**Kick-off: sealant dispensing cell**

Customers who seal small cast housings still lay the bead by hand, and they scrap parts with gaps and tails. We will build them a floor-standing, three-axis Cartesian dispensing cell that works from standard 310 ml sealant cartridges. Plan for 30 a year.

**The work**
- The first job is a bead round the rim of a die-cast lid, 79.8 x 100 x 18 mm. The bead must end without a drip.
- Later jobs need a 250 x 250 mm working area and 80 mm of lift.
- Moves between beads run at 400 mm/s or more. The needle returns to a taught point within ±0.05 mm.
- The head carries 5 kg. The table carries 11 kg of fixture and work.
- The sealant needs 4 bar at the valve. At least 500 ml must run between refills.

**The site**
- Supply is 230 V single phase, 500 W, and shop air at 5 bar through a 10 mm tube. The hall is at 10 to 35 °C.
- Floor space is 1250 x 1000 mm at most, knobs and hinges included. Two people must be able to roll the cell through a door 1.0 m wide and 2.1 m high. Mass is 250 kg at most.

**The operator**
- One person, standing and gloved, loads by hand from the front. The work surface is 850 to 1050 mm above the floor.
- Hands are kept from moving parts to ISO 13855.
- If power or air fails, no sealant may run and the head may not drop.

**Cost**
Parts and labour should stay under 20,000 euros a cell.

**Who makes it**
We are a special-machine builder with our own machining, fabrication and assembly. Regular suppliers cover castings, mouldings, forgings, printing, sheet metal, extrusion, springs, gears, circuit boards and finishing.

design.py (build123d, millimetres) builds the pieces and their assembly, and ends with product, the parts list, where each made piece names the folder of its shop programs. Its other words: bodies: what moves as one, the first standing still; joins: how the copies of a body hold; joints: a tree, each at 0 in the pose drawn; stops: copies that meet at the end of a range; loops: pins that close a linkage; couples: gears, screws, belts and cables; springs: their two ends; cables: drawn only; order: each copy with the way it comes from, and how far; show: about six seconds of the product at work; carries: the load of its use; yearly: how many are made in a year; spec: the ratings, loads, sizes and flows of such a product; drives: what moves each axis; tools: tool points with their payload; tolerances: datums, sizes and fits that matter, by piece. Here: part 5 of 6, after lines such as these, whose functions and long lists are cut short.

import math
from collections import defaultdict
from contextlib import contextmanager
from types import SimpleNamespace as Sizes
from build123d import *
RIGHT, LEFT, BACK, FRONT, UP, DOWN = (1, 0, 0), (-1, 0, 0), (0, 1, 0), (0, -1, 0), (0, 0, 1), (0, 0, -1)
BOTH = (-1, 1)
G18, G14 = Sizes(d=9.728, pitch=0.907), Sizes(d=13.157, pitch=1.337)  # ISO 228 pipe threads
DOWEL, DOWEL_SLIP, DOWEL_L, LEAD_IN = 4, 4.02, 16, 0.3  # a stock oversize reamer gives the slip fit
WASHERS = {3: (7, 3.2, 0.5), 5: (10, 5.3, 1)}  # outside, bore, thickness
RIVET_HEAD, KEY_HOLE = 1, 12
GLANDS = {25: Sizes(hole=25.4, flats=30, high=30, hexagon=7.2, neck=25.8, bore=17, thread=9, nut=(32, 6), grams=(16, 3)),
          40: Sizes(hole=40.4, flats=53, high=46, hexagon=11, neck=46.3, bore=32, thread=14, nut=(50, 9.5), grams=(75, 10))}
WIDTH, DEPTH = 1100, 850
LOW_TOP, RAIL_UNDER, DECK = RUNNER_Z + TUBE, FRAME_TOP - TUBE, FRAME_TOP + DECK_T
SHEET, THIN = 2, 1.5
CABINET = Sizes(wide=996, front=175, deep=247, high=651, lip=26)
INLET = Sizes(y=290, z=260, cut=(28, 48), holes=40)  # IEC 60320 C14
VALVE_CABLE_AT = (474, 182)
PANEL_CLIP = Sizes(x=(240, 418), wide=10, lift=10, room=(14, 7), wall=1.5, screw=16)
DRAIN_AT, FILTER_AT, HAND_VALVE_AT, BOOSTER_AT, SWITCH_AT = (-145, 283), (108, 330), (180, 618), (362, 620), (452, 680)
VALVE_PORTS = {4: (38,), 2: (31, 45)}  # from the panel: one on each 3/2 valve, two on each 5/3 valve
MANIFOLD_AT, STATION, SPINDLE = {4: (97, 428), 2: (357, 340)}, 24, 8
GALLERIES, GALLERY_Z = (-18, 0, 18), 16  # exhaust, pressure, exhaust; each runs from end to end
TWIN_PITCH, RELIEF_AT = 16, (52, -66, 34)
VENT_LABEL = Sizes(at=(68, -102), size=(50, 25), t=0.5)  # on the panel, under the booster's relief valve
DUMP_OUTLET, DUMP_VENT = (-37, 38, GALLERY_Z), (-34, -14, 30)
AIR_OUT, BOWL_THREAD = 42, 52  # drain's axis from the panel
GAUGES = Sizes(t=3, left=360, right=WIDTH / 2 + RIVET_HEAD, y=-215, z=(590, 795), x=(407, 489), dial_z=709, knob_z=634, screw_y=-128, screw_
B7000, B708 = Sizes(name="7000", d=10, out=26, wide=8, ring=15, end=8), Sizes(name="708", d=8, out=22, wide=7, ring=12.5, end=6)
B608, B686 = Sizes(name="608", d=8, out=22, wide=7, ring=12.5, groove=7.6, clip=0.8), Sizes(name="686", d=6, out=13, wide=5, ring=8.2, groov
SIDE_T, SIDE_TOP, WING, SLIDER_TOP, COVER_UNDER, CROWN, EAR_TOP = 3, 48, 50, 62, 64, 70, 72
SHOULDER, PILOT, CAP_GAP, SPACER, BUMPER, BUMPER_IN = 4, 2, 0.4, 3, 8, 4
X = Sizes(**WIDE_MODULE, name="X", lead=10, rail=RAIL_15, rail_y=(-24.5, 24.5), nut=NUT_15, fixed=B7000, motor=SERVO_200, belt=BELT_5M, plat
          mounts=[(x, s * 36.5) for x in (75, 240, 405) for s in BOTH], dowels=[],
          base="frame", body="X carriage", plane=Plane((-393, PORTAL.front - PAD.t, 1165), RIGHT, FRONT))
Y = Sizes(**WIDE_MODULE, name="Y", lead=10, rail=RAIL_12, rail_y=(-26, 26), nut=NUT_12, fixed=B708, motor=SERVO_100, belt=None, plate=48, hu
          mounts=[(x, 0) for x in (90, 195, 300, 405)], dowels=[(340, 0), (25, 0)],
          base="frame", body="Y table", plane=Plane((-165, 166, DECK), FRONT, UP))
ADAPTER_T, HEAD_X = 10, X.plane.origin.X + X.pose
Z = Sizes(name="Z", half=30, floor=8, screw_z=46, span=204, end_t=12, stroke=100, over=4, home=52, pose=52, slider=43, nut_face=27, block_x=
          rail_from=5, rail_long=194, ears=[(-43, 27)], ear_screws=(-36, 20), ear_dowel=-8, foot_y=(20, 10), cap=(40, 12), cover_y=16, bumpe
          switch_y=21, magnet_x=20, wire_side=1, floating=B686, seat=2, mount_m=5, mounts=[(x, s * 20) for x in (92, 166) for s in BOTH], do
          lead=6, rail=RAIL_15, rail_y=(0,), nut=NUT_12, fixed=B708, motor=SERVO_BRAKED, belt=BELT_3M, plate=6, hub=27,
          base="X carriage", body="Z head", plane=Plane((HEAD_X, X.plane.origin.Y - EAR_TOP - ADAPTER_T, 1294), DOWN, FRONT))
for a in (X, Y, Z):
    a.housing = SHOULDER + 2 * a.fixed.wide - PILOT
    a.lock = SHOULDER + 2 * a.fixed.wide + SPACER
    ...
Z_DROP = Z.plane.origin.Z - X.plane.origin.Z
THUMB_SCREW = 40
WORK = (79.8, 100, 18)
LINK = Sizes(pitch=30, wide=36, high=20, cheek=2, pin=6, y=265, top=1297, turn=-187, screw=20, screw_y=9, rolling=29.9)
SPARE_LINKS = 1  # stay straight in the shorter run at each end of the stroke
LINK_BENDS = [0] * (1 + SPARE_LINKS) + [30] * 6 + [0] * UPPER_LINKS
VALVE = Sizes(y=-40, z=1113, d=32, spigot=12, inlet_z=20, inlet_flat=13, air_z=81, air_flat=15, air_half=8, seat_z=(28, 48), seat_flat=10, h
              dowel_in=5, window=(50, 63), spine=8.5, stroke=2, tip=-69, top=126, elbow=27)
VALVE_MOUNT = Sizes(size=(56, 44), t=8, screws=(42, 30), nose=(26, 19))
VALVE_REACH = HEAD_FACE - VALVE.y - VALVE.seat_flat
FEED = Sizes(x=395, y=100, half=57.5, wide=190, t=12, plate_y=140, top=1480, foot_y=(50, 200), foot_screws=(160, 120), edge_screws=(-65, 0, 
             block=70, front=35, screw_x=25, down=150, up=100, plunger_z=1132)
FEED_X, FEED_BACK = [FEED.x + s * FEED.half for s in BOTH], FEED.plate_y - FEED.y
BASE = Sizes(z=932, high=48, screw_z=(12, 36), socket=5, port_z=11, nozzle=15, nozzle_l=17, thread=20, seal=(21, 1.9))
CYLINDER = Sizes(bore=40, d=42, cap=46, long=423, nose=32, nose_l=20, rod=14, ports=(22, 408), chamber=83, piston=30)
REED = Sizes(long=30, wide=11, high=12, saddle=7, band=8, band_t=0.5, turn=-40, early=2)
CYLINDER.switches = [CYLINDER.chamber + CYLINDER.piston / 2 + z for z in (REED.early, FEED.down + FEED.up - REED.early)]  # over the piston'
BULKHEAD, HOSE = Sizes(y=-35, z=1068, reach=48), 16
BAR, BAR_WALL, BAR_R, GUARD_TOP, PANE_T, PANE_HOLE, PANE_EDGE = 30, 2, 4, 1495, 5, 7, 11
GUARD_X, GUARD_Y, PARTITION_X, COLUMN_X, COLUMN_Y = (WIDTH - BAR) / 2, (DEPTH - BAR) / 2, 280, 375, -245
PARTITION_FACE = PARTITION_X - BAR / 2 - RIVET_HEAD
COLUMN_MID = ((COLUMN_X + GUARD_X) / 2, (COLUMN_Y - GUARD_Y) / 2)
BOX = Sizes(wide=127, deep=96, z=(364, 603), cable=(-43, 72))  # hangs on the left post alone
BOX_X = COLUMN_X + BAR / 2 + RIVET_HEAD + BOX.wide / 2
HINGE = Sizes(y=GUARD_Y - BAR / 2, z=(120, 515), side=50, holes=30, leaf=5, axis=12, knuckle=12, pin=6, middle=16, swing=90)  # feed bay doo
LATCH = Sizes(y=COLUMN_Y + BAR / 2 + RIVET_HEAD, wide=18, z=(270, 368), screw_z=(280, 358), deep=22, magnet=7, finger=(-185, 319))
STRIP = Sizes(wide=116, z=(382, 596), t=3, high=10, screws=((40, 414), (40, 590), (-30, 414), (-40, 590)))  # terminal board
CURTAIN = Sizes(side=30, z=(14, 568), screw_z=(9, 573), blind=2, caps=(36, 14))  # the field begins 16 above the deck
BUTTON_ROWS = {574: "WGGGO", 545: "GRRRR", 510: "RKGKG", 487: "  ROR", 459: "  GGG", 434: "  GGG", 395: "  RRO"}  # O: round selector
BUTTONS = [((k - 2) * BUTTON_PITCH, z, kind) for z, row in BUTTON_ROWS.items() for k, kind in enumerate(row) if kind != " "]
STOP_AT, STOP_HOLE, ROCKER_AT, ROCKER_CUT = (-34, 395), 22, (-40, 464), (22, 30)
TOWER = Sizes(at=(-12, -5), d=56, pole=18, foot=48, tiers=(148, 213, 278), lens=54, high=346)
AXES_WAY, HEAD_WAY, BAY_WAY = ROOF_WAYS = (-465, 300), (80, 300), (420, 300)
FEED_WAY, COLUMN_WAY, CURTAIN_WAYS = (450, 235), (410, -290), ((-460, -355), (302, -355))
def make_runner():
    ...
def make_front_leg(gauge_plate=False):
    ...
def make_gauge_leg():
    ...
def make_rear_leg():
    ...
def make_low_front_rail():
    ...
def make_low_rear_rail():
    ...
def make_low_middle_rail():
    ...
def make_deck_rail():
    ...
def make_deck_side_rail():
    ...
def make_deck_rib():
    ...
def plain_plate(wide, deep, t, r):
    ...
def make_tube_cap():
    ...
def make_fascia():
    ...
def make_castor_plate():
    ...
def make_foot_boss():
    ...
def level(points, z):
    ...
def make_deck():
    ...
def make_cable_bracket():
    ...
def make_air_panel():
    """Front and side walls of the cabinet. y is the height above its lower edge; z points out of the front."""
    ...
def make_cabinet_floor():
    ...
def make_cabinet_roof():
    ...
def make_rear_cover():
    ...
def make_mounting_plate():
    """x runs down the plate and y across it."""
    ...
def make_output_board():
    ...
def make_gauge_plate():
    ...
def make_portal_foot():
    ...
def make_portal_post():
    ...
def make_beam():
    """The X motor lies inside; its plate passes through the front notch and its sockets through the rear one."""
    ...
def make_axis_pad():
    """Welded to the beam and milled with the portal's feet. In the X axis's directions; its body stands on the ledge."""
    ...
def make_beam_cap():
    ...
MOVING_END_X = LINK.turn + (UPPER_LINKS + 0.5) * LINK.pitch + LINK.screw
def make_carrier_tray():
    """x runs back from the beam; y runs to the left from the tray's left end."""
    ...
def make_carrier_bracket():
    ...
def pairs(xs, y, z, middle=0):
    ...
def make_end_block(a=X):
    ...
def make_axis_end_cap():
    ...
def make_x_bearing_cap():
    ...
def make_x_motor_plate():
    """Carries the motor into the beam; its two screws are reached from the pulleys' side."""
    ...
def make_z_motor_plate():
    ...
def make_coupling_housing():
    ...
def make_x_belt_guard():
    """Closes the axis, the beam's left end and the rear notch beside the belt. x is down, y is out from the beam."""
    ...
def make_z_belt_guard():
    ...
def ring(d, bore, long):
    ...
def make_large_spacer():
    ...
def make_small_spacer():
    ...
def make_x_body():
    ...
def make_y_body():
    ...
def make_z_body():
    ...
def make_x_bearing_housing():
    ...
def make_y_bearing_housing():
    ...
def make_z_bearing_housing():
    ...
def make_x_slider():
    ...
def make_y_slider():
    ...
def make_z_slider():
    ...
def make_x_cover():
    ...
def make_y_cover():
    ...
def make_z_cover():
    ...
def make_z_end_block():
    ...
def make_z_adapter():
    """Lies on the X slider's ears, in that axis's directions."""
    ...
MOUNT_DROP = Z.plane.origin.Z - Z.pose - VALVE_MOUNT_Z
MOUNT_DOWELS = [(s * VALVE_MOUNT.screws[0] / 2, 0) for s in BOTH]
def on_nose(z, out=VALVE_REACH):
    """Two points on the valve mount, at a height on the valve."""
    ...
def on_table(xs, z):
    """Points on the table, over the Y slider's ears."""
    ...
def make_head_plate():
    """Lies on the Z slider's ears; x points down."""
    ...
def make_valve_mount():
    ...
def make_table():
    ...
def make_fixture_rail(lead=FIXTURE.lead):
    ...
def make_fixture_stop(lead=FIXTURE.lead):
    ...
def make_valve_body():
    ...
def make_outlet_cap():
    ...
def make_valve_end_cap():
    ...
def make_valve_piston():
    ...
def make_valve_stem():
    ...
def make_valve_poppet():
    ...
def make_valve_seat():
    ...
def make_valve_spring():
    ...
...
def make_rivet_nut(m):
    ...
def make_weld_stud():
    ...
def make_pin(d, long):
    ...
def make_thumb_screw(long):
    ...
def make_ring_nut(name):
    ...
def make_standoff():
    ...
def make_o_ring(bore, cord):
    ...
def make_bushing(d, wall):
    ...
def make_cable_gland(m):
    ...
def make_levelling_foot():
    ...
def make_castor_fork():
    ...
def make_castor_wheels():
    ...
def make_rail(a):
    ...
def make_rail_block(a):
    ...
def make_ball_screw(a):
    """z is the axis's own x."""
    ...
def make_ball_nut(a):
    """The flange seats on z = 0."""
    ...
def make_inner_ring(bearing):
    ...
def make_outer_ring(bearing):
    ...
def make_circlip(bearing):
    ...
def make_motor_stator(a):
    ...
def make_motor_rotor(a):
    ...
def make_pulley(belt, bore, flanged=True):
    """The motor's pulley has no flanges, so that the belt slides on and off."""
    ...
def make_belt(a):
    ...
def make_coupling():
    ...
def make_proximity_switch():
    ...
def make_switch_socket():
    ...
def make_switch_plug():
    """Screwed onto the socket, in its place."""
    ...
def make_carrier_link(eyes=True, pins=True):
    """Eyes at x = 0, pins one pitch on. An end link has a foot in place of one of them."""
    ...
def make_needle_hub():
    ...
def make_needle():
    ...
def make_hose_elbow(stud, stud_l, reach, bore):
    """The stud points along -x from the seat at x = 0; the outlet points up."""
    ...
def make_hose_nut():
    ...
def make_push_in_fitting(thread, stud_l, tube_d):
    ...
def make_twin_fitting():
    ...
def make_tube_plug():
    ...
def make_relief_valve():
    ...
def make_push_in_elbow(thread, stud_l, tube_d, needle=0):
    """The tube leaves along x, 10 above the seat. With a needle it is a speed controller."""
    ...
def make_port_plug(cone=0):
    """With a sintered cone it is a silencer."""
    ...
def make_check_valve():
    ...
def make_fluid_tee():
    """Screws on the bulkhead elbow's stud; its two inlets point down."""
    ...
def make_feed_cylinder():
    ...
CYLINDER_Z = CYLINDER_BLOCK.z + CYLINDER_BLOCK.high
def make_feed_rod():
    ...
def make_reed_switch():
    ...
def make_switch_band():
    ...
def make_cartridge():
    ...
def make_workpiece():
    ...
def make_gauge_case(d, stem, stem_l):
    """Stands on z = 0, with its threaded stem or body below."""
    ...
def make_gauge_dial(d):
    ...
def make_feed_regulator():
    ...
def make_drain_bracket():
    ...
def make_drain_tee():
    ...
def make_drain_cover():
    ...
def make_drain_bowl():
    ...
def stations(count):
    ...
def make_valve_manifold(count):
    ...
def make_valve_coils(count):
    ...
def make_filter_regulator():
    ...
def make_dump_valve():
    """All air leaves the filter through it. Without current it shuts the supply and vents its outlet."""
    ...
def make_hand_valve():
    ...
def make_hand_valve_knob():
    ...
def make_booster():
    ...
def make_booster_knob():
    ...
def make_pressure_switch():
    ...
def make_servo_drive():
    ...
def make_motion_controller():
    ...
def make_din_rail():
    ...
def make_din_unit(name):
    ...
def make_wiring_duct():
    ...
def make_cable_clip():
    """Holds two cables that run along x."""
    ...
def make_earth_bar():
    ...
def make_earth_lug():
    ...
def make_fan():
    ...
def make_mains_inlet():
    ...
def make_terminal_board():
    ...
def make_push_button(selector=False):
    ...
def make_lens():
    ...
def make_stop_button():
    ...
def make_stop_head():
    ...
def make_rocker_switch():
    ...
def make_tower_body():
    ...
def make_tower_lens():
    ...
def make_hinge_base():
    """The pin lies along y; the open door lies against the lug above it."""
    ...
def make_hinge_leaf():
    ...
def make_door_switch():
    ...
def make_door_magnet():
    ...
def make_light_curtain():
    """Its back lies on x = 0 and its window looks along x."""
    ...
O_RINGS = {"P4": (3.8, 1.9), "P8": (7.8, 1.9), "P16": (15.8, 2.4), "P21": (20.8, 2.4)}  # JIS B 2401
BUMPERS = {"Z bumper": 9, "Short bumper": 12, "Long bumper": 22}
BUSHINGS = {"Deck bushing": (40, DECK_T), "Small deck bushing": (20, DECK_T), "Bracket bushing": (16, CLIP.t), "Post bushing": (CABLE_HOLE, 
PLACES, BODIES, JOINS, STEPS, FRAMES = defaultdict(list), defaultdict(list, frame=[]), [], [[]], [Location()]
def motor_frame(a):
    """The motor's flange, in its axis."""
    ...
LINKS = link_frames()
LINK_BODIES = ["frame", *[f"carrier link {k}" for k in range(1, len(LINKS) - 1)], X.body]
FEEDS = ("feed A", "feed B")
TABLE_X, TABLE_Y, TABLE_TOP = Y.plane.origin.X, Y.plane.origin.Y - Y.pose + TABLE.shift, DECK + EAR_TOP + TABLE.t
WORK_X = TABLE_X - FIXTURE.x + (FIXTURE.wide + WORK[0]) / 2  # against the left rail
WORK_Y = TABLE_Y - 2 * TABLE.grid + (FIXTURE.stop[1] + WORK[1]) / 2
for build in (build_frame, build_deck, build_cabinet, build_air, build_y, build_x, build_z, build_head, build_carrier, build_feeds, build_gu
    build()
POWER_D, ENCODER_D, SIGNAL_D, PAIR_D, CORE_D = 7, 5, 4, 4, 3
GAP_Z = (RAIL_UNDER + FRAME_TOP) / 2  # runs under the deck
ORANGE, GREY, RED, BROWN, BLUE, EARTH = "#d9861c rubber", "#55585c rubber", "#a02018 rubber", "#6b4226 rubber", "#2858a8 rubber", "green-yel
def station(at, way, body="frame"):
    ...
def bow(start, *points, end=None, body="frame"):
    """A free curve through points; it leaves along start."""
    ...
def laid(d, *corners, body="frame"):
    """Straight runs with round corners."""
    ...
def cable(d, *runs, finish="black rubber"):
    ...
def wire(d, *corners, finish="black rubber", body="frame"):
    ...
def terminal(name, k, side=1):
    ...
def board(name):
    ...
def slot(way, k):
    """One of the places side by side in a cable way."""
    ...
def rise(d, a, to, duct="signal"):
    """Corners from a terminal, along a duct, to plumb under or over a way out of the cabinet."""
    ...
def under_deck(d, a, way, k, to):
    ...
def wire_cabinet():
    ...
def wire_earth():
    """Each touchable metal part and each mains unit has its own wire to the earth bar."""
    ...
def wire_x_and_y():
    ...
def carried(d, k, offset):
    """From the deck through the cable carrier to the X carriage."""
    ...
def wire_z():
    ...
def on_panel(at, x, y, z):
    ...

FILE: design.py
def pipe_head():
    """Two tubes open and shut the dispensing valve; the hand valve bleeds them."""
    manifold = MANIFOLD_AT[4]
    tee = lambda s, end: on_panel(HAND_VALVE_AT, 40 * s, 18 * end, 28)
    cable(8, bow(RIGHT, on_panel(manifold, 46, stations(4)[2], 38), (206, 140, 482), (227, 145, 555), tee(1, -1), end=UP))
    cable(8, bow(RIGHT, on_panel(manifold, 46, stations(4)[3], 38), (184, 144, 476), (200, 150, 512), (162, 152, 556), tee(-1, -1), end=UP))
    over_the_top = [(56, 215, 1325), (15, 90, 1352)]
    for s, k, offset in ((-1, 7, 6.5), (1, 0, 11)):
        at, top = slot(HEAD_WAY, k), tee(s, 1)
        loop = [(-32, 40, 1387), (-80, 36, 1331), (-84, 36, 1248)] if s < 0 else [(-14, 40, 1392)]
        end = ([station((-72, 10, 1128), FRONT, Z.body), station((HEAD_X - VALVE.air_flat - 10, VALVE.y, VALVE.z + VALVE.air_z - 18), UP, Z.body)] if s < 0 else
               [station((HEAD_X, VALVE.y, VALVE.z + VALVE.top + 14), DOWN, Z.body)])
        cable(4, laid(4, top, (top.X, top.Y, GAP_Z), (*at, GAP_Z), (*at, DECK)), carried(4, k, offset),
              bow(RIGHT, (MOVING_END_X, LINK.y + offset, LINK.top), *[Vector(p) + (8 + 3 * s, 0, 0) for p in over_the_top], *loop, end=DOWN if s < 0 else FRONT, body=X.body), end)


def pipe_panel():
    head, feed = MANIFOLD_AT[4], MANIFOLD_AT[2]
    port = lambda count, gallery, s: on_panel(MANIFOLD_AT[count], GALLERIES[gallery], s * (count * STATION / 2 + 16), GALLERY_Z)
    left, pressure, right = range(3)
    for s, gallery, arch in ((-1, left, [(-9, 142, 594), (44, 150, 562)]), (1, right, [(21, 134, 597), (76, 146, 564)])):
        start = on_panel(DRAIN_AT, 0, 64, AIR_OUT + s * TWIN_PITCH / 2)
        cable(10, bow(UP, start, (-133, start.Y, 467), (-84, start.Y, 561), *arch, port(4, gallery, 1) + (0, 0, 3), end=DOWN))
    cable(10, bow(RIGHT, on_panel(DRAIN_AT, 42, 0, AIR_OUT), (5, 108, 248), (84, 100, 183), (200, 105, 140), (295, 125, 190), port(2, left, -1) - (0, 0, 3), end=UP))
    cable(8, bow(UP, port(4, pressure, 1), (116, 130, 530), (180, 94, 538), (264, 80, 562), (379, 75, 594), (438, 80, 646), (452, 85, 702), end=UP),
          [station((456, 118, 735), BACK), station(on_panel(SWITCH_AT, 8, 22, 24), DOWN)])
    cable(8, bow(UP, port(2, pressure, 1), (386, 150, 452), on_panel(BOOSTER_AT, -14, -90, 34), end=UP))
    cable(8, bow(DOWN, port(2, right, -1), (335, 110, 205), (190, -50, 184), (116, -70, 164), (41, -90, 139)))  # drips off what the silencer above it holds back
    outlet = on_panel(FILTER_AT, *DUMP_OUTLET)
    wire(8, outlet - (3, 0, 0), (head[0] - 17, outlet.Y, outlet.Z))
    wire(8, on_panel(SWITCH_AT, -4, -22, 24), on_panel(BOOSTER_AT, SWITCH_AT[0] - BOOSTER_AT[0] - 4, 27, 24))
    cable(8, bow(DOWN, on_panel(FILTER_AT, 0, -130, 30), (94, 132, 150), (76, 120, 97)), finish=ORANGE)
    wire(5, on_panel(head, -79, -52, 30), on_panel(FILTER_AT, -90, 24, 30), finish=GREY)
    (x, z), y, clip = VALVE_CABLE_AT, CABINET.front - PANEL_CLIP.lift, PANEL_CLIP.x[-1]
    for s, name, hang in ((-1, "head valves", [on_panel(FILTER_AT, -56, -14, 30), (56, 155, 241), (121, y, z - 3.5)]),
                          (1, "feed valves", [on_panel(feed, -79, -28, 30), (272, 150, 235), (320, y, z + 3.5)])):
        level_z, inside = hang[-1][2], (x, INLET.y + 40 + 4 * s)
        outside = [hang[-1], (clip + 10, y, level_z), (clip + 24, y - 18, level_z), (x, y - 18, level_z), (*inside, level_z)]
        cable(6, bow(DOWN, *hang, end=RIGHT), laid(6, *outside, *rise(6, board(name), inside)[::-1]), finish=GREY)
    at, top = slot(BAY_WAY, 7), on_panel(SWITCH_AT, 0, 22, 18)
    wire(SIGNAL_D, *rise(SIGNAL_D, terminal("Sequencer", 4), at), (*at, GAP_Z), (top.X, top.Y, GAP_Z), top)


def pipe_feeds():
    """One port of each valve pushes its cylinder down through a regulator; the other lifts it."""
    upper_bows = ([(368, 72, 1700), (340, 62, 1665), (300, 85, 1622), (296, 170, 1560), (312, 215, 1470)], [(483, 72, 1704), (452, 62, 1678), (408, 76, 1645), (378, 150, 1589), (372, 195, 1500)])
    for k, x in enumerate(FEED_X):
        regulator, x_port, (low, high) = Vector(GAUGES.x[k], GAUGES.y + 30, GAUGES.knob_z), x + CYLINDER.d / 2 + 10, (CYLINDER_Z + z for z in CYLINDER.ports)
        wire(4, regulator + (-12, 12, 10), regulator + (-12, 36, 10), regulator + (-12, 36, GAUGES.dial_z - GAUGES.knob_z), regulator + (-12, -8, GAUGES.dial_z - GAUGES.knob_z))
        at = slot(FEED_WAY, 4 + k)
        cable(6, laid(6, regulator + (0, 0, 31), (regulator.X, regulator.Y, GAP_Z - 12), (*at, GAP_Z - 12), (*at, DECK + 60)), bow(UP, *upper_bows[k][::-1], (x_port, FEED.y, high - 18), end=UP))
        at, x_up = slot(FEED_WAY, 7 + k), 472 + 10 * k
        lift, push = (on_panel(MANIFOLD_AT[2], 46, stations(2)[1 - k], z) for z in VALVE_PORTS[2])
        cable(6, bow(RIGHT, push, (x_up - 12, 114, 390 - 10 * k), (x_up + 6, 110, 455), (x_up, 110, 590), end=UP),
              laid(6, (x_up, 110, 590), (x_up, 110, regulator.Z - 8), regulator + (0, 70, -8), regulator + (0, 12, -8)))
        cable(6, bow(RIGHT, lift, (x_up - 12, 125, 390 - 10 * k), (x_up + 6, 120, 455), (x_up, 120, 590), end=UP),
              laid(6, (x_up, 120, 590), (x_up, 120, GAP_Z - 4), (*at, GAP_Z - 4), (*at, DECK + 100), (x_port, 185, FEED.top - 150), (x_port, 185, FEED.top + 85), (x_port, FEED.y, FEED.top + 85),
                   (x_port, FEED.y, low + 18)))
        for j, z in enumerate(CYLINDER.switches):
            at, s = (BAY_WAY[0] + SIGNAL_D * (k - 0.5), BAY_WAY[1] + SIGNAL_D * (j - 0.5)), 1 - 2 * j
            end = Vector(x, FEED.y, CYLINDER_Z + z + s * REED.long / 2) + Vector(CYLINDER.d / 2 + 9, 0).rotate(Axis.Z, REED.turn)
            y, top = 165 + 5 * j, FEED.top + 30 + 60 * j
            wire(SIGNAL_D, *rise(SIGNAL_D, terminal("Sequencer", 2 * k + j), at), (*at, DECK + 100), (end.X, y, FEED.top - 200), (end.X, y, top), (end.X, end.Y, top), end)
        inlet = Vector(PARTITION_FACE + 28 + 24 * k, BULKHEAD.y, BULKHEAD.z - 30)
        cable(12, bow(FRONT, (x, FEED.y - FEED.front - 40, BASE.z + BASE.port_z), *[(390, -48, 945)] * k, inlet, end=UP))
    cable(HOSE, bow(UP, (HEAD_X + VALVE.elbow, VALVE.y, VALVE.z + VALVE.inlet_z + 100), (-20, -40, 1330), (-32, -40, 1430), (-12, -40, 1540), end=(1, 0, 2), body=Z.body),
          bow((1, 0, -1), (160, -36, 1574), (204, -35, 1505), (224, -35, 1416), (216, -35, 1291), (PARTITION_FACE - PANE_T - BULKHEAD.reach, BULKHEAD.y, BULKHEAD.z + 100), end=DOWN),
          finish="#a9cbe4 plastic")


def wire_guard():
    for k, (way, x, s) in enumerate(zip(CURTAIN_WAYS, (BAR - GUARD_X, COLUMN_X - BAR), (1, -1))):
        ring_x, y, z, r = x + 24 * s, -GUARD_Y - CURTAIN.side / 2, DECK + 22, 19
        coil = [station((ring_x - s * r * math.sin(t), y - 6 - 1.4 * t, z - r * math.cos(t)), (-s * math.cos(t), -0.07, math.sin(t))) for t in (n * math.pi / 2 for n in range(6))]
        cable(5, laid(5, *under_deck(5, terminal("Safety relay", k), (AXES_WAY, BAY_WAY)[k], 3 + 2 * k, way), (*way, z), (way[0], way[1] - 20, z)),
              [station((ring_x + s * 22, y + 16, z - r / 2), (0, -2, -1))], coil, [station((ring_x - s * r, y, z + r), BACK)])
    at, x, y = slot(BAY_WAY, 1), GUARD_X - BAR, LATCH.y + LATCH.wide / 2
    wire(PAIR_D, *rise(PAIR_D, terminal("Safety relay", 3), at), (*at, DECK + 25), (x, at[1], DECK + 25), (x, at[1] - 80, DECK + 3), (x, y, DECK + 3), (x, y, DECK + 60), (GUARD_X, y, DECK + 120),
         (GUARD_X, y, DECK + LATCH.z[0]), finish=GREY)
    face_y, box = -DEPTH / 2 - RIVET_HEAD - SHEET, Vector(BOX_X + BOX.cable[0], 1 - DEPTH / 2 + BOX.cable[1]) - Vector(COLUMN_WAY)

    def up_the_column(d, a, k):
        at = Vector(slot(COLUMN_WAY, k))
        return [*under_deck(d, a, BAY_WAY, (0, 6, 4)[k], slot(COLUMN_WAY, k)), at + (0, 0, DECK + 100), at + box + (0, 0, DECK + BOX.z[0] - 60)], at + box

    behind = lambda x, z, deep: Vector(COLUMN_MID[0] + x, face_y + deep, DECK + z)
    run, at = up_the_column(PAIR_D, terminal("Safety relay", 2), 0)
    wire(PAIR_D, *run, at + (0, 0, DECK + STOP_AT[1]), behind(*STOP_AT, 47), finish=ORANGE)
    run, at = up_the_column(PAIR_D, terminal("Sequencer", 5), 1)
    pole = Vector(COLUMN_MID) + Vector(TOWER.at)
    wire(PAIR_D, *run, at + (0, 0, GUARD_TOP - 200), (pole.X, at.Y, GUARD_TOP - 120), (pole.X, at.Y, GUARD_TOP - 46), pole + (0, 0, GUARD_TOP - 20), pole + (0, 0, GUARD_TOP + TOWER.foot),
         finish=GREY)
    run, at = up_the_column(6, terminal("Sequencer", 6), 2)
    strips = SHEET + RIVET_HEAD + 1 + BOX.deep - THIN - STRIP.high
    cable(6, laid(6, *run, at + (0, 0, DECK + BOX.z[0] + 4)), [station(behind(BOX.cable[0], min(BUTTON_ROWS), strips), (0, 1, 1))], finish=GREY)
    for x, z, deep in [(x, z, 36) for x, z, _ in BUTTONS] + [(*ROCKER_AT, 20)]:
        wire(PAIR_D, behind(x, z, strips), behind(x, z, deep), finish=BLUE)


for lay in (wire_cabinet, wire_earth, wire_x_and_y, wire_z, pipe_head, pipe_panel, pipe_feeds, wire_guard):
    lay()

# ---------------------------------------------------------------- motion

def spot(a, *local):
    return list(a.plane.from_local_coords(local))


JOINTS, COUPLES, DRIVES, STOPS = [], [], [], []
for a, way, sign in ((X, RIGHT, 1), (Y, BACK, -1), (Z, UP, -1)):
    n = a.name
    ends = [sign * (x - a.pose) for x in (a.home - a.over, a.home + a.stroke + a.over)]  # the stroke, and the overtravel to the bumpers
    thrust = round(a.motor.torque * math.tau * 0.88 / a.lead * 1000, -1)
    JOINTS += [{"name": n, "type": "slide", "on": a.base, "moves": a.body, "at": spot(a, a.pose, a.rail_y[0], a.floor + a.rail.high / 2), "axis": way, "range": sorted(ends)},
               {"name": f"{n} screw", "type": "hinge", "on": a.base, "moves": f"{n} screw", "at": spot(a, -SHOULDER - a.fixed.wide, 0, a.screw_z), "axis": way}]
    COUPLES.append({"follows": f"{n} screw", "drive": n, "ratio": -360 / a.lead, "between": [f"{n} ball screw-1", f"{n} ball nut-1"], "unit": True})
    DRIVES.append({"joint": n, "by": [f"{n} motor stator-1", f"{n} motor rotor-1"], "rated": thrust, "peak": 3 * thrust, "speed": 50 * a.lead, "brake": a is Z})
    if a.belt:
        JOINTS.append({"name": f"{n} rotor", "type": "hinge", "on": a.base, "moves": f"{n} rotor", "at": spot(a, *motor_frame(a).position), "axis": way})
        COUPLES.append({"follows": f"{n} rotor", "drive": f"{n} screw", "between": [f"{n} motor pulley-1", f"{n} screw pulley-1"], "belt": f"{n} belt-1"})
for k, (x, name) in enumerate(zip(FEED_X, FEEDS), 1):
    JOINTS.append({"name": name, "type": "slide", "on": "frame", "moves": name, "at": [x, FEED.y, CYLINDER_Z], "axis": UP, "range": [-FEED.down, FEED.up]})
    DRIVES.append({"joint": name, "by": [f"Feed cylinder-{k}", f"Feed rod-{k}"], "rated": 628, "peak": 750, "speed": 50})
JOINTS.append({"name": "valve", "type": "slide", "on": Z.body, "moves": "valve pin", "at": [HEAD_X, VALVE.y, VALVE.z + 70], "axis": DOWN, "range": [0, VALVE.stroke]})
DRIVES.append({"joint": "valve", "by": ["Valve body-1", "Valve piston-1"], "rated": 245, "peak": 295, "speed": 100})  # at 5 and 6 bar
STOPS += [{"joint": "valve", "at": 0, "between": ["Valve poppet-1", "Valve seat-1"]}, {"joint": "valve", "at": VALVE.stroke, "between": ["Stop nut-1", "Gland nut-1"]}]
JOINTS.append({"name": "door", "type": "hinge", "on": "frame", "moves": "door", "at": [WIDTH / 2 + RIVET_HEAD + HINGE.axis, HINGE.y, DECK + HINGE.z[0]], "axis": UP,
               "range": [0, HINGE.swing], "holds_by": ["Door magnet-1", "Door switch-1"]})
STOPS += [{"joint": "door", "at": 0, "between": ["Door magnet-1", "Door switch-1"]}, {"joint": "door", "at": HINGE.swing, "between": ["Bay door-1", "Hinge base-1"]}]
JOINTS.append({"name": "unload", "type": "slide", "on": Y.body, "moves": "workpiece", "at": [WORK_X, WORK_Y, TABLE_TOP], "axis": UP, "range": [0, 40], "loose": True})
# Each link turns from straight to 30 degrees, with a little play, and the first two come down on the tray; the links' own stops aren't drawn
JOINTS += [{"name": f"carrier pin {k}", "type": "hinge", "on": LINK_BODIES[k - 1], "moves": LINK_BODIES[k], "at": list(LINKS[k].position), "axis": BACK,
            "range": [-(2 if k > 1 + SPARE_LINKS else 0) - LINK_BENDS[k], 32 - LINK_BENDS[k]], "limp": True} for k in range(1, len(LINKS) - 1)]

BEAD = [{"X": WORK_X - HEAD_X + i * (WORK[0] / 2 - 3), "Y": VALVE.y - WORK_Y + j * (WORK[1] / 2 - 3)} for i, j in ((1, 1), (-1, 1), (-1, -1), (1, -1), (1, 1))]
BEAD_Z = TABLE_TOP + WORK[2] + 2 - VALVE.z - VALVE.tip
PARK = {"X": 0, "Y": 0}


def rolled(x):
    """The carrier's pins with the carriage at x: the bend passes on by one link in two pitches of travel."""
    share = lambda k: min(max(k - SPARE_LINKS + x / (2 * LINK.pitch), 0), 1)
    return {f"carrier pin {k}": round(LINK.rolling * (share(k) - share(k - 6)) - LINK_BENDS[k], 2) for k in range(2, len(LINKS) - 2)}


def glide(start, end, seconds, **more):
    """A straight move, in one stretch for each link that rolls over."""
    run = end["X"] - start["X"]
    shares = sorted({0, 1} | {s for k in range(len(LINKS)) if run and 0 < (s := (-2 * k * LINK.pitch - start["X"]) / run) < 1})
    moves = [{axis: round(start[axis] + s * (end[axis] - start[axis]), 2) for axis in start} for s in shares[1:]]
    moves[-1].update(more)
    return [{"move": {**move, **rolled(move["X"])}, "seconds": round(max(seconds * (b - a), 0.1), 2), "steady": True} for move, a, b in zip(moves, shares, shares[1:])]


SHOW = [*glide(PARK, BEAD[0], 1.2), {"move": {"Z": BEAD_Z}, "seconds": 0.6}, {"move": {"valve": VALVE.stroke}, "seconds": 0.2},
        *[move for k in range(4) for move in glide(BEAD[k], BEAD[k + 1], 0.7, **{FEEDS[k // 2]: -15 * (k % 2 + 1)})],
        {"move": {"valve": 0}, "seconds": 0.2}, {"move": {"Z": 0, **dict.fromkeys(FEEDS, 0)}, "seconds": 0.6}, *glide(BEAD[0], PARK, 1.2)]

# Nothing is reamed at assembly. Each dowel is pressed into an H7 hole, and the next piece slips over it with an oversize hole and a slot.
PRESSED = {**{f"{a.name} body": pairs(a.ends, a.foot_y[1], 4) + level(a.dowels, 4) * (a is Z) for a in (X, Y, Z)},
           **{f"{a.name} slider": pairs([a.ear_dowel], a.ear_y, EAR_TOP - 4) for a in (X, Y, Z)},
           "Head plate": pairs([MOUNT_DROP], VALVE_MOUNT.screws[0] / 2, 4), "Valve mount": on_nose(VALVE.dowel_z, VALVE_REACH - 4)}
SLIPPED = {**{f"{a.name} bearing housing": pairs(a.ends[:1], a.foot_y[1], a.floor + 4) for a in (X, Y, Z)},
           **{name: pairs([a.end_t / 2], a.foot_y[1], a.floor + 4) for name, a in (("End block", X), ("Z end block", Z))},
           "Y body": level(Y.dowels, 4), "Table": on_table([Y.ear_dowel], 4), "Head plate": pairs([Z.ear_dowel], Z.ear_y, 4),
           "Z adapter": pairs([X.ear_dowel], X.ear_y, 4) + [(y, Z_DROP - x, 4) for x, y in Z.dowels], "Valve mount": level(MOUNT_DOWELS, 4),
           "Valve body": [(s * VALVE.holes / 2, VALVE.seat_flat - 3, VALVE.dowel_z) for s in BOTH]}
TOLERANCES = {name: {"features": [{"at": list(at), "size": "H7", "position": 0.05} for at in PRESSED.get(name, []) + SLIPPED.get(name, [])[::2]]} for name in PRESSED | SLIPPED}


def copies(name, part):
    return [at * part for at in PLACES[name]]


if __name__ == "__main__":
    assembly = Compound(children=[
        *copies("Runner", make_runner()),  # Runner
        *copies("Low front rail", make_low_front_rail()),  # Low front rail
        *copies("Low rear rail", make_low_rear_rail()),  # Low rear rail
        *copies("Low middle rail", make_low_middle_rail()),  # Low middle rail
        *copies("Foot boss", make_foot_boss()),  # Foot boss
        *copies("Castor plate", make_castor_plate()),  # Castor plate
        *copies("Front leg", make_front_leg()),  # Front leg
        *copies("Gauge leg", make_gauge_leg()),  # Gauge leg
        *copies("Rear leg", make_rear_leg()),  # Rear leg
        *copies("Deck side rail", make_deck_side_rail()),  # Deck side rail
        *copies("Deck rail", make_deck_rail()),  # Deck rail
        *copies("Deck rib", make_deck_rib()),  # Deck rib
        *copies("Tube cap", make_tube_cap()),  # Tube cap
        *copies("Fascia", make_fascia()),  # Fascia
        *copies("Earth stud", make_weld_stud()),  # Earth stud
        *copies("Earth lug", make_earth_lug()),  # Earth lug
        *copies("Earth nut", make_nut(4, 7, 3.2)),  # Earth nut
        *copies("Castor fork", make_castor_fork()),  # Castor fork
        *copies("Castor wheels", make_castor_wheels()),  # Castor wheels
        *copies("Cap screw M8x12", make_screw("ISO4762", 8, 12)),  # Cap screw M8x12
        *copies("Levelling foot", make_levelling_foot()),  # Levelling foot
        *copies("Foot nut", make_nut(16, 24, 8)),  # Foot nut
        *copies("Deck", make_deck()),  # Deck
        *copies("Cap screw M6x14", make_screw("ISO4762", 6, 14)),  # Cap screw M6x14
        *copies("Cap screw M4x8", make_screw("ISO4762", 4, 8)),  # Cap screw M4x8
        *copies("Deck bushing", make_bushing(*BUSHINGS["Deck bushing"])),  # Deck bushing
        *copies("Small deck bushing", make_bushing(*BUSHINGS["Small deck bushing"])),  # Small deck bushing
        *copies("Portal dowel", make_pin(8, 20)),  # Portal dowel
        *copies("Portal foot", make_portal_foot()),  # Portal foot
        *copies("Portal post", make_portal_post()),  # Portal post
        *copies("Beam", make_beam()),  # Beam
        *copies("Beam cap", make_beam_cap()),  # Beam cap
        *copies("Axis pad", make_axis_pad()),  # Axis pad
        *copies("Post bushing", make_bushing(*BUSHINGS["Post bushing"])),  # Post bushing
        *copies("Cap screw M8x20", make_screw("ISO4762", 8, 20)),  # Cap screw M8x20
        *copies("Cable bracket", make_cable_bracket()),  # Cable bracket
        *copies("Button screw M4x12", make_screw("ISO7380", 4, 12)),  # Button screw M4x12
        *copies("Bracket bushing", make_bushing(*BUSHINGS["Bracket bushing"])),  # Bracket bushing
        *copies("Air panel", make_air_panel()),  # Air panel
        *copies("Clinch nut M4", make_clinch_nut(4)),  # Clinch nut M4
        *copies("Clinch nut M3", make_clinch_nut(3)),  # Clinch nut M3
        *copies("Mounting plate", make_mounting_plate()),  # Mounting plate
        *copies("Cabinet floor", make_cabinet_floor()),  # Cabinet floor
        *copies("Clinch nut M6", make_clinch_nut(6)),  # Clinch nut M6
        *copies("Cabinet roof", make_cabinet_roof()),  # Cabinet roof
        *copies("Servo drive", make_servo_drive()),  # Servo drive
        *copies("Motion controller", make_motion_controller()),  # Motion controller
        *copies("DIN rail", make_din_rail()),  # DIN rail
        *copies("Button screw M4x6", make_screw("ISO7380", 4, 6)),  # Button screw M4x6
        *copies("Wiring duct", make_wiring_duct()),  # Wiring duct
        *copies("Earth bar", make_earth_bar()),  # Earth bar
        *copies("Cap screw M4x14", make_screw("ISO4762", 4, 14)),  # Cap screw M4x14
        *copies("Breaker", make_din_unit("Breaker")),  # Breaker
        *copies("Noise filter", make_din_unit("Noise filter")),  # Noise filter
        *copies("Contactor", make_din_unit("Contactor")),  # Contactor
        *copies("Power supply", make_din_unit("Power supply")),  # Power supply
        *copies("Safety relay", make_din_unit("Safety relay")),  # Safety relay
        *copies("Sequencer", make_din_unit("Sequencer")),  # Sequencer
        *copies("Terminal blocks", make_din_unit("Terminal blocks")),  # Terminal blocks
        *copies("Standoff", make_standoff()),  # Standoff
        *copies("Output board", make_output_board()),  # Output board
        *copies("Cap screw M3x6", make_screw("ISO4762", 3, 6)),  # Cap screw M3x6
        *copies("Cap screw M6x10", make_screw("ISO4762", 6, 10)),  # Cap screw M6x10
        *copies("Cable gland M40", make_cable_gland(40)),  # Cable gland M40
        *copies("Cable gland nut M40", make_nut(40, *GLANDS[40].nut)),  # Cable gland nut M40
        *copies("Cable gland M25", make_cable_gland(25)),  # Cable gland M25
        *copies("Cable gland nut M25", make_nut(25, *GLANDS[25].nut)),  # Cable gland nut M25
        *copies("Fan", make_fan()),  # Fan
        *copies("Button screw M4x10", make_screw("ISO7380", 4, 10)),  # Button screw M4x10
        *copies("Mains inlet", make_mains_inlet()),  # Mains inlet
        *copies("Button screw M3x8", make_screw("ISO7380", 3, 8)),  # Button screw M3x8
        *copies("Rear cover", make_rear_cover()),  # Rear cover
        *copies("Head valve manifold", make_valve_manifold(4)),  # Head valve manifold
        *copies("Head valve coils", make_valve_coils(4)),  # Head valve coils
        *copies("Port plug", make_port_plug()),  # Port plug
        *copies("Air fitting 8", make_push_in_fitting(G18.d, 6, 8)),  # Air fitting 8
        *copies("Tube plug", make_tube_plug()),  # Tube plug
        *copies("Air fitting 10", make_push_in_fitting(G18.d, 6, 10)),  # Air fitting 10

        *copies("Air elbow 8", make_push_in_elbow(G18.d, 6, 8)),  # Air elbow 8
        *copies("Feed valve manifold", make_valve_manifold(2)),  # Feed valve manifold
        *copies("Feed valve coils", make_valve_coils(2)),  # Feed valve coils
        *copies("Air fitting 6", make_push_in_fitting(G18.d, 6, 6)),  # Air fitting 6
        *copies("Silencer", make_port_plug(cone=12)),  # Silencer
        *copies("Drain bracket", make_drain_bracket()),  # Drain bracket
        *copies("Drain tee", make_drain_tee()),  # Drain tee
        *copies("Drain cover", make_drain_cover()),  # Drain cover
        *copies("Drain bowl", make_drain_bowl()),  # Drain bowl
        *copies("Twin air fitting", make_twin_fitting()),  # Twin air fitting
        *copies("Main air fitting", make_push_in_fitting(G14.d, 8, 10)),  # Main air fitting
        *copies("Filter regulator", make_filter_regulator()),  # Filter regulator
        *copies("Dump valve", make_dump_valve()),  # Dump valve
        *copies("Gauge case", make_gauge_case(38, G18.d, 8)),  # Gauge case
        *copies("Gauge dial", make_gauge_dial(38)),  # Gauge dial
        *copies("Hand valve", make_hand_valve()),  # Hand valve
        *copies("Hand valve knob", make_hand_valve_knob()),  # Hand valve knob
        *copies("Booster", make_booster()),  # Booster
        *copies("Booster knob", make_booster_knob()),  # Booster knob
        *copies("Relief valve", make_relief_valve()),  # Relief valve
        *copies("Vent label", plain_plate(*VENT_LABEL.size, VENT_LABEL.t, 2)),  # Vent label
        *copies("Pressure switch", make_pressure_switch()),  # Pressure switch
        *copies("Cable clip", make_cable_clip()),  # Cable clip
        *copies("Button screw M4x8", make_screw("ISO7380", 4, 8)),  # Button screw M4x8
        *copies("Rivet nut M5", make_rivet_nut(5)),  # Rivet nut M5
        *copies("Gauge plate", make_gauge_plate()),  # Gauge plate
        *copies("Panel gauge case", make_gauge_case(52, 45, 22)),  # Panel gauge case
        *copies("Panel gauge dial", make_gauge_dial(52)),  # Panel gauge dial
        *copies("Gauge nut", make_ring_nut("Gauge nut")),  # Gauge nut
        *copies("Feed regulator", make_feed_regulator()),  # Feed regulator
        *copies("Regulator nut", make_ring_nut("Regulator nut")),  # Regulator nut
        *copies("Button screw M5x16", make_screw("ISO7380", 5, 16)),  # Button screw M5x16
        *copies("Dowel", make_pin(DOWEL, DOWEL_L)),  # Dowel
        *copies("Y body", make_y_body()),  # Y body
        *copies("Switch socket", make_switch_socket()),  # Switch socket
        *copies("Switch plug", make_switch_plug()),  # Switch plug
        *copies("Y rail", make_rail(Y)),  # Y rail
        *copies("Cap screw M3x10", make_screw("ISO4762", 3, 10)),  # Cap screw M3x10
        *copies("Proximity switch", make_proximity_switch()),  # Proximity switch
        *copies("Y rail block", make_rail_block(Y)),  # Y rail block
        *copies("Y slider", make_y_slider()),  # Y slider
        *copies("Magnet", make_pin(6, 3)),  # Magnet
        *copies("Cap screw M3x6 with thread lock", make_screw("ISO4762", 3, 6)),  # Cap screw M3x6 with thread lock
        *copies("Y bearing housing", make_y_bearing_housing()),  # Y bearing housing
        *copies("Short bumper", make_pin(BUMPER + 0.4, BUMPERS["Short bumper"])),  # Short bumper
        *copies("Y ball screw", make_ball_screw(Y)),  # Y ball screw
        *copies("Y ball nut", make_ball_nut(Y)),  # Y ball nut
        *copies("Cap screw M4x16 with thread lock", make_screw("ISO4762", 4, 16)),  # Cap screw M4x16 with thread lock
        *copies("Bearing 708 inner ring", make_inner_ring(B708)),  # Bearing 708 inner ring
        *copies("Bearing 708 outer ring", make_outer_ring(B708)),  # Bearing 708 outer ring
        *copies("Small spacer", make_small_spacer()),  # Small spacer
        *copies("Lock nut M8 with thread lock", make_nut(8, 13, 4)),  # Lock nut M8 with thread lock
        *copies("Bearing 608 inner ring", make_inner_ring(B608)),  # Bearing 608 inner ring
        *copies("Bearing 608 outer ring", make_outer_ring(B608)),  # Bearing 608 outer ring
        *copies("Circlip 8", make_circlip(B608)),  # Circlip 8
        *copies("End block", make_end_block()),  # End block
        *copies("Long bumper", make_pin(BUMPER + 0.4, BUMPERS["Long bumper"])),  # Long bumper
        *copies("Cap screw M4x12", make_screw("ISO4762", 4, 12)),  # Cap screw M4x12
        *copies("Coupling housing", make_coupling_housing()),  # Coupling housing
        *copies("Coupling", make_coupling()),  # Coupling
        *copies("Y motor stator", make_motor_stator(Y)),  # Y motor stator
        *copies("Y motor rotor", make_motor_rotor(Y)),  # Y motor rotor
        *copies("Cap screw M4x12 with thread lock", make_screw("ISO4762", 4, 12)),  # Cap screw M4x12 with thread lock
        *copies("Set screw M3x5 with thread lock", make_screw("ISO4026", 3, 5)),  # Set screw M3x5 with thread lock
        *copies("Y cover", make_y_cover()),  # Y cover
        *copies("Axis end cap", make_axis_end_cap()),  # Axis end cap
        *copies("Cap screw M6x20", make_screw("ISO4762", 6, 20)),  # Cap screw M6x20
        *copies("Table", make_table()),  # Table
        *copies("Cap screw M5x12 with thread lock", make_screw("ISO4762", 5, 12)),  # Cap screw M5x12 with thread lock
        *copies("Fixture rail", make_fixture_rail()),  # Fixture rail
        *copies("Fixture stop", make_fixture_stop()),  # Fixture stop
        *copies("Cap screw M5x16 with thread lock", make_screw("ISO4762", 5, 16)),  # Cap screw M5x16 with thread lock
        *copies("Clamp thumb screw", make_thumb_screw(THUMB_SCREW)),  # Clamp thumb screw
        *copies("Workpiece", make_workpiece()),  # Workpiece
        *copies("X body", make_x_body()),  # X body
        *copies("X rail", make_rail(X)),  # X rail
        *copies("Cap screw M3x12", make_screw("ISO4762", 3, 12)),  # Cap screw M3x12
        *copies("X rail block", make_rail_block(X)),  # X rail block
        *copies("X slider", make_x_slider()),  # X slider
        *copies("X bearing housing", make_x_bearing_housing()),  # X bearing housing
        *copies("X ball screw", make_ball_screw(X)),  # X ball screw
        *copies("X ball nut", make_ball_nut(X)),  # X ball nut
        *copies("Bearing 7000 inner ring", make_inner_ring(B7000)),  # Bearing 7000 inner ring
        *copies("Bearing 7000 outer ring", make_outer_ring(B7000)),  # Bearing 7000 outer ring
        *copies("Large spacer", make_large_spacer()),  # Large spacer
        *copies("Lock nut M10 with thread lock", make_nut(10, 16, 5)),  # Lock nut M10 with thread lock
        *copies("X bearing cap", make_x_bearing_cap()),  # X bearing cap
        *copies("X motor plate", make_x_motor_plate()),  # X motor plate
        *copies("X motor stator", make_motor_stator(X)),  # X motor stator
        *copies("X motor rotor", make_motor_rotor(X)),  # X motor rotor
        *copies("Washer M5", ring(*WASHERS[5])),  # Washer M5
        *copies("Cap screw M5x18 with thread lock", make_screw("ISO4762", 5, 18)),  # Cap screw M5x18 with thread lock
        *copies("X screw pulley", make_pulley(X.belt, X.fixed.end)),  # X screw pulley
        *copies("X motor pulley", make_pulley(X.belt, X.motor.shaft, flanged=False)),  # X motor pulley
        *copies("X belt", make_belt(X)),  # X belt
        *copies("X cover", make_x_cover()),  # X cover
        *copies("X belt guard", make_x_belt_guard()),  # X belt guard
        *copies("Z body", make_z_body()),  # Z body
        *copies("Z rail", make_rail(Z)),  # Z rail
        *copies("Cap screw M3x12 with thread lock", make_screw("ISO4762", 3, 12)),  # Cap screw M3x12 with thread lock
        *copies("Cap screw M3x10 with thread lock", make_screw("ISO4762", 3, 10)),  # Cap screw M3x10 with thread lock
        *copies("Z rail block", make_rail_block(Z)),  # Z rail block
        *copies("Z slider", make_z_slider()),  # Z slider
        *copies("Z bearing housing", make_z_bearing_housing()),  # Z bearing housing
        *copies("Z bumper", make_pin(BUMPER + 0.4, BUMPERS["Z bumper"])),  # Z bumper
        *copies("Z ball screw", make_ball_screw(Z)),  # Z ball screw
        *copies("Z ball nut", make_ball_nut(Z)),  # Z ball nut
        *copies("Bearing 686 inner ring", make_inner_ring(B686)),  # Bearing 686 inner ring
        *copies("Bearing 686 outer ring", make_outer_ring(B686)),  # Bearing 686 outer ring
        *copies("Circlip 6", make_circlip(B686)),  # Circlip 6
        *copies("Z end block", make_z_end_block()),  # Z end block
        *copies("Z motor plate", make_z_motor_plate()),  # Z motor plate
        *copies("Z motor stator", make_motor_stator(Z)),  # Z motor stator
        *copies("Z motor rotor", make_motor_rotor(Z)),  # Z motor rotor
        *copies("Washer M3", ring(*WASHERS[3])),  # Washer M3
        *copies("Z screw pulley", make_pulley(Z.belt, Z.fixed.end)),  # Z screw pulley
        *copies("Z motor pulley", make_pulley(Z.belt, Z.motor.shaft, flanged=False)),  # Z motor pulley
        *copies("Z belt", make_belt(Z)),  # Z belt
        *copies("Z cover", make_z_cover()),  # Z cover
        *copies("Button screw M3x8 with thread lock", make_screw("ISO7380", 3, 8)),  # Button screw M3x8 with thread lock
        *copies("Z belt guard", make_z_belt_guard()),  # Z belt guard
        *copies("Cap screw M4x10 with thread lock", make_screw("ISO4762", 4, 10)),  # Cap screw M4x10 with thread lock
        *copies("Z adapter", make_z_adapter()),  # Z adapter
        *copies("Head plate", make_head_plate()),  # Head plate
        *copies("Valve mount", make_valve_mount()),  # Valve mount
        *copies("Valve body", make_valve_body()),  # Valve body
        *copies("Seal housing", make_seal_housing()),  # Seal housing
        *copies("O ring P4", make_o_ring(*O_RINGS["P4"])),  # O ring P4
        *copies("Stem seal", make_stem_seal()),  # Stem seal
        *copies("Gland nut", make_gland_nut()),  # Gland nut
        *copies("Valve seat", make_valve_seat()),  # Valve seat
        *copies("Valve stem", make_valve_stem()),  # Valve stem
        *copies("Valve poppet", make_valve_poppet()),  # Valve poppet
        *copies("Stop nut", make_nut(3, 5.5, 2.4)),  # Stop nut
        *copies("Valve spring", make_valve_spring()),  # Valve spring
        *copies("Valve piston", make_valve_piston()),  # Valve piston
        *copies("O ring P8", make_o_ring(*O_RINGS["P8"])),  # O ring P8
        *copies("O ring P21", make_o_ring(*O_RINGS["P21"])),  # O ring P21
        *copies("Valve end cap", make_valve_end_cap()),  # Valve end cap
        *copies("Outlet cap", make_outlet_cap()),  # Outlet cap
        *copies("Tip adapter", make_tip_adapter()),  # Tip adapter
        *copies("Tip seal", make_tip_seal()),  # Tip seal
        *copies("Needle hub", make_needle_hub()),  # Needle hub
        *copies("Needle", make_needle()),  # Needle
        *copies("Tip nut", make_tip_nut()),  # Tip nut
        *copies("Valve air fitting", make_push_in_fitting(5, 4, 4)),  # Valve air fitting
        *copies("Valve air elbow", make_push_in_elbow(5, 2.8, 4)),  # Valve air elbow
        *copies("Valve elbow", make_hose_elbow(G18.d, 7, VALVE.elbow - VALVE.inlet_flat, 6)),  # Valve elbow
        *copies("Hose nut", make_hose_nut()),  # Hose nut
        *copies("Hose ferrule", ring(20, HOSE, 42)),  # Hose ferrule
        *copies("Cap screw M4x30 with thread lock", make_screw("ISO4762", 4, 30)),  # Cap screw M4x30 with thread lock
        *copies("Carrier tray", make_carrier_tray()),  # Carrier tray
        *copies("Carrier bracket", make_carrier_bracket()),  # Carrier bracket
        *copies("Button screw M4x8 with thread lock", make_screw("ISO7380", 4, 8)),  # Button screw M4x8 with thread lock
        *copies("Carrier fixed end", make_carrier_link(eyes=False)),  # Carrier fixed end
        *copies("Carrier link", make_carrier_link()),  # Carrier link
        *copies("Carrier moving end", make_carrier_link(pins=False)),  # Carrier moving end
        *copies("Feed foot", make_feed_foot()),  # Feed foot
        *copies("Feed back plate", make_feed_back_plate()),  # Feed back plate
        *copies("Cap screw M6x16", make_screw("ISO4762", 6, 16)),  # Cap screw M6x16
        *copies("Cartridge base", make_cartridge_base()),  # Cartridge base
        *copies("Cap screw M6x25", make_screw("ISO4762", 6, 25)),  # Cap screw M6x25
        *copies("Holder saddle", make_holder_saddle()),  # Holder saddle
        *copies("Cylinder block", make_cylinder_block()),  # Cylinder block
        *copies("O ring P16", make_o_ring(*O_RINGS["P16"])),  # O ring P16
        *copies("Cartridge holder", make_cartridge_holder()),  # Cartridge holder
        *copies("Cartridge", make_cartridge()),  # Cartridge
        *copies("Holder clamp", make_holder_clamp()),  # Holder clamp
        *copies("Check valve", make_check_valve()),  # Check valve
        *copies("Plunger", make_plunger()),  # Plunger
        *copies("Rod nut", make_nut(CYLINDER.rod, 22, 7)),  # Rod nut
        *copies("Feed cylinder", make_feed_cylinder()),  # Feed cylinder
        *copies("Feed rod", make_feed_rod()),  # Feed rod
        *copies("Speed controller", make_push_in_elbow(G18.d, 6, 6, needle=16)),  # Speed controller
        *copies("Reed switch", make_reed_switch()),  # Reed switch
        *copies("Switch band", make_switch_band()),  # Switch band
        *copies("Front post", make_front_post()),  # Front post
        *copies("Post cap", make_post_cap()),  # Post cap
        *copies("Corner post", make_corner_post()),  # Corner post
        *copies("Left sill", make_left_sill()),  # Left sill
        *copies("Left top rail", make_left_top_rail()),  # Left top rail
        *copies("Side post", make_side_post()),  # Side post
        *copies("Rear sill", make_rear_sill()),  # Rear sill
        *copies("Rear top rail", make_rear_top_rail()),  # Rear top rail
        *copies("Hinge post", make_hinge_post()),  # Hinge post
        *copies("Bay rear rail", make_bay_rear_rail()),  # Bay rear rail
        *copies("Partition sill", make_partition_sill()),  # Partition sill
        *copies("Partition top rail", make_partition_top_rail()),  # Partition top rail
        *copies("Latch post", make_latch_post()),  # Latch post
        *copies("Right sill", make_right_sill()),  # Right sill
        *copies("Right top rail", make_right_top_rail()),  # Right top rail
        *copies("Plain post", make_plain_post()),  # Plain post
        *copies("Bay front rail", make_bay_front_rail()),  # Bay front rail
        *copies("Column left post", make_column_left_post()),  # Column left post
        *copies("Column sill", make_column_sill()),  # Column sill
        *copies("Column top rail", make_column_top_rail()),  # Column top rail
        *copies("Column right post", make_column_right_post()),  # Column right post
        *copies("Column cross rail", make_column_cross_rail()),  # Column cross rail
        *copies("Cap screw M6x12", make_screw("ISO4762", 6, 12)),  # Cap screw M6x12
        *copies("Partition pane", make_partition_pane()),  # Partition pane
        *copies("Bay pane", make_bay_pane()),  # Bay pane
        *copies("Bulkhead elbow", make_hose_elbow(G14.d, 15, BULKHEAD.reach, 6)),  # Bulkhead elbow
        *copies("Fluid tee", make_fluid_tee()),  # Fluid tee
        *copies("Rivet nut M4", make_rivet_nut(4)),  # Rivet nut M4
        *copies("Light curtain", make_light_curtain()),  # Light curtain
        *copies("Control box", make_control_box()),  # Control box
        *copies("Control box floor", make_control_box_floor()),  # Control box floor
        *copies("Terminal board", make_terminal_board()),  # Terminal board
        *copies("Control face", make_control_face()),  # Control face
        *copies("Push button", make_push_button()),  # Push button
        *copies("White lens", make_lens()),  # White lens
        *copies("Green lens", make_lens()),  # Green lens
        *copies("Selector switch", make_push_button(selector=True)),  # Selector switch
        *copies("Red lens", make_lens()),  # Red lens
        *copies("Black lens", make_lens()),  # Black lens
        *copies("Button nut", make_ring_nut("Button nut")),  # Button nut
        *copies("Emergency stop body", make_stop_button()),  # Emergency stop body
        *copies("Emergency stop head", make_stop_head()),  # Emergency stop head
        *copies("Stop button nut", make_ring_nut("Stop button nut")),  # Stop button nut
        *copies("Rocker switch", make_rocker_switch()),  # Rocker switch
        *copies("Button screw M5x12", make_screw("ISO7380", 5, 12)),  # Button screw M5x12
        *copies("Column roof", make_column_roof()),  # Column roof
        *copies("Tower body", make_tower_body()),  # Tower body
        *copies("Green tower lens", make_tower_lens()),  # Green tower lens
        *copies("Amber tower lens", make_tower_lens()),  # Amber tower lens
        *copies("Red tower lens", make_tower_lens()),  # Red tower lens
        *copies("Tower nut", make_ring_nut("Tower nut")),  # Tower nut
        *copies("Door switch", make_door_switch()),  # Door switch
        *copies("Bay door", make_bay_door()),  # Bay door
        *copies("Door magnet", make_door_magnet()),  # Door magnet
        *copies("Hinge base", make_hinge_base()),  # Hinge base
        *copies("Hinge leaf", make_hinge_leaf()),  # Hinge leaf
        *copies("Hinge nut", make_nut(5, 8, 4.7)),  # Hinge nut
        *copies("Button screw M5x20", make_screw("ISO7380", 5, 20)),  # Button screw M5x20
        *copies("Left pane", make_left_pane()),  # Left pane
        *copies("Rear pane", make_rear_pane()),  # Rear pane
        *copies("Right pane", make_right_pane()),  # Right pane
        *copies("Column pane", make_column_pane()),  # Column pane
    ])

product = {
    "name": "Floor-standing three-axis Cartesian dispensing robot workcell",
    "yearly": 30,
